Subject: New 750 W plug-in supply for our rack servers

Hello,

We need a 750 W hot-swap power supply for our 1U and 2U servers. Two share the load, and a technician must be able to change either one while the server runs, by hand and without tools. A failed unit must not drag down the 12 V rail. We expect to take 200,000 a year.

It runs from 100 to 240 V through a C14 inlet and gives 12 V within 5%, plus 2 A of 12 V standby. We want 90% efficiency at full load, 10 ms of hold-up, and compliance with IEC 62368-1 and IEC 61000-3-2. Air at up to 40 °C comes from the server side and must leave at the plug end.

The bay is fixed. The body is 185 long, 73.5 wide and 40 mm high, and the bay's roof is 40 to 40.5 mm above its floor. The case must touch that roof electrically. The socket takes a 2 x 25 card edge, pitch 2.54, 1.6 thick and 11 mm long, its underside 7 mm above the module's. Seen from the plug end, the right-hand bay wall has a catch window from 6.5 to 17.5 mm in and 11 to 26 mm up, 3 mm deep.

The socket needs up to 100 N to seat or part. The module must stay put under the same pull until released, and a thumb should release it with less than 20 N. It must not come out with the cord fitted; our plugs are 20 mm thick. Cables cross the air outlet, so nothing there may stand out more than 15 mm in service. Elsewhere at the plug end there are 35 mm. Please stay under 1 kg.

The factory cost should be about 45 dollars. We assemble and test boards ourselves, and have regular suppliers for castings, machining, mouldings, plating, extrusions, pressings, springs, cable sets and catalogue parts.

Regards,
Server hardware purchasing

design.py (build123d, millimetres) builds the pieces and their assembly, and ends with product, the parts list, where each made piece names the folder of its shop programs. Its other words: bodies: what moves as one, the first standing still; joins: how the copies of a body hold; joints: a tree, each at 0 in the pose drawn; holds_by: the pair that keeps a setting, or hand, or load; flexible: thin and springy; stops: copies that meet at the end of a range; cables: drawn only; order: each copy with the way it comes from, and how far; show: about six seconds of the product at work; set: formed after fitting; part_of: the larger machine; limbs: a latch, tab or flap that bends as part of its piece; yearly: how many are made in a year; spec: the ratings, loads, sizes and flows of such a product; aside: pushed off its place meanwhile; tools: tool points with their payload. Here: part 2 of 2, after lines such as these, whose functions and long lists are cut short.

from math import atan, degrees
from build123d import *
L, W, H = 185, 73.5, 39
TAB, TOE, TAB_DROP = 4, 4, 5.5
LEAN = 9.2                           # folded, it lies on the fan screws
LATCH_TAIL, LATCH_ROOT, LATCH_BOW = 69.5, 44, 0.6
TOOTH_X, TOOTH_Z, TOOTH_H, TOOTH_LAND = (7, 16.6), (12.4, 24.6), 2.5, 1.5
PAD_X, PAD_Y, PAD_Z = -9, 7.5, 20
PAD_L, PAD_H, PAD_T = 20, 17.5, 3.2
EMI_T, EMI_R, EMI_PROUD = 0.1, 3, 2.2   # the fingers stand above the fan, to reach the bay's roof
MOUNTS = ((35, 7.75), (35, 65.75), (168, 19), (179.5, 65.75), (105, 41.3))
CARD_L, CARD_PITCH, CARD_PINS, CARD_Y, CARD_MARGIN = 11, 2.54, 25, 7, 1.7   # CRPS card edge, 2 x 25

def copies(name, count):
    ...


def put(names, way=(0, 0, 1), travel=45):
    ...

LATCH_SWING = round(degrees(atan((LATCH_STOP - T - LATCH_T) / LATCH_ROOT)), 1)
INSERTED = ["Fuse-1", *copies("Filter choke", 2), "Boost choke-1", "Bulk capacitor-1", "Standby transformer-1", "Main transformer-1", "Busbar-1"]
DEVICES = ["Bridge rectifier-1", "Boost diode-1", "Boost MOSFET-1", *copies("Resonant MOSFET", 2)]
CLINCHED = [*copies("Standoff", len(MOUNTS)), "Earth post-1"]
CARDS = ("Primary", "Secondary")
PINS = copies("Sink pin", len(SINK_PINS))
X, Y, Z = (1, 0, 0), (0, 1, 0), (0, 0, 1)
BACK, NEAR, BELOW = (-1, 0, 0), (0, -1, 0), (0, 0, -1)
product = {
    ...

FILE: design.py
    # Pad and grip are moulded in place, not slid on; the devices are greased before they are screwed down
    "order": [
        {"put": ["Base-1"]},
        put(CLINCHED, BELOW, 10),
        {"group": "handle", "steps": [{"put": ["Handle bail-1"]}, put("Handle grip-1", BELOW, 12)]},
        put("@handle", BACK, 15), put("Handle rivet-1", NEAR, 6), put("Handle rivet-2", Y, 6),
        {"group": "latch", "steps": [{"put": ["Latch-1"]}, put("Thumb pad-1", BACK, 20)]},
        {"put": ["@latch"], "path": [[0, TOOTH_H + 1.1, 0], [-LATCH_TAIL - 5, 0, 0]]},
        {"put": ["Status lamp-1"], "path": [[12, 0, 0], [0, 0, 45]]}, put("Liner-1"),
        {"group": "sink", "steps": [{"put": ["Heat sink-1"]}, put(PINS, BELOW, 8), put(DEVICES, Y, 15), put(copies("Device screw", 5), Y, 15),
                                    put("Thermistor-1", BACK, 5)]},
        *[{"group": card, "steps": [{"put": [f"{card} card-1"]}, put(f"{card} header-1", Y, 10)]} for card in CARDS],
        {"group": "board", "steps": [{"put": ["Main board-1"]}, put("@sink"), put("@Primary"), put("@Secondary"), put(INSERTED)]},
        put(["@board", "Inlet-1"]), put(copies("Board screw", len(MOUNTS))),   # the inlet's leads are soldered beforehand
        {"put": ["Earth lug-1"], "path": [[0, 0, 1], [2.5, 0, 0], [0, 0, 45]]}, put("Lock washer-1"), put("Earth screw-1"),
        put(["Fan frame-1", "Fan rotor-1"]),
        {**put(copies("Fan screw", 4), BACK, 15), "aside": dict.fromkeys(["Handle bail-1", "Handle grip-1"], [-10, 0, 8.5])},   # the handle is swung out
        {"group": "cover", "steps": [{"put": ["Cover-1"]}, *[put(name, BELOW, 10) for name in ("EMI spring-1", "Liner tape-1", "Cover liner-1")]]},
        {"put": ["@cover"], "path": [[TOE, 0, 0], [0, 0, 40]]},
        put("Cover screw-1", Z, 10),
    ],
    "show": [{"light": True, "move": {"fan": 1800}, "seconds": 2, "steady": True}, {"move": {"handle": 90 - LEAN}, "seconds": 1},
             {"move": {"latch": LATCH_SWING}, "seconds": 1}, {"move": {"latch": 0}, "seconds": 0.6}, {"move": {"handle": 0}, "seconds": 1}],
    "spec": {
        "size": [L + CARD_L - PAD_X + PAD_L, W + TOOTH_H, H + EMI_PROUD], "grams": 800,
        "volts": 230, "watts": 750,   # it takes 100 to 240 V, and 750 W is the output
        "mates": [["Base-1", "CRPS"], ["Inlet-1", "C14"], ["Fan frame-1", "fan 40"]],
        "swap": {"pull": BACK, "grip": "Handle grip-1", "release": "latch", "tools": False},
        "air": {"in": X, "watts": 70, "rise": 15}, "amps": {"Busbar-1": 62}, "live": {"Heat sink-1": 340},
        "loads": [{"on": "Handle grip-1", "newtons": 100, "way": BACK}, {"on": "Inlet-1", "newtons": 60, "way": X},
                  {"on": "Inlet-1", "newtons": 50, "way": BACK}, {"on": "Main board-1", "newtons": 100, "way": BACK}],
    },
}
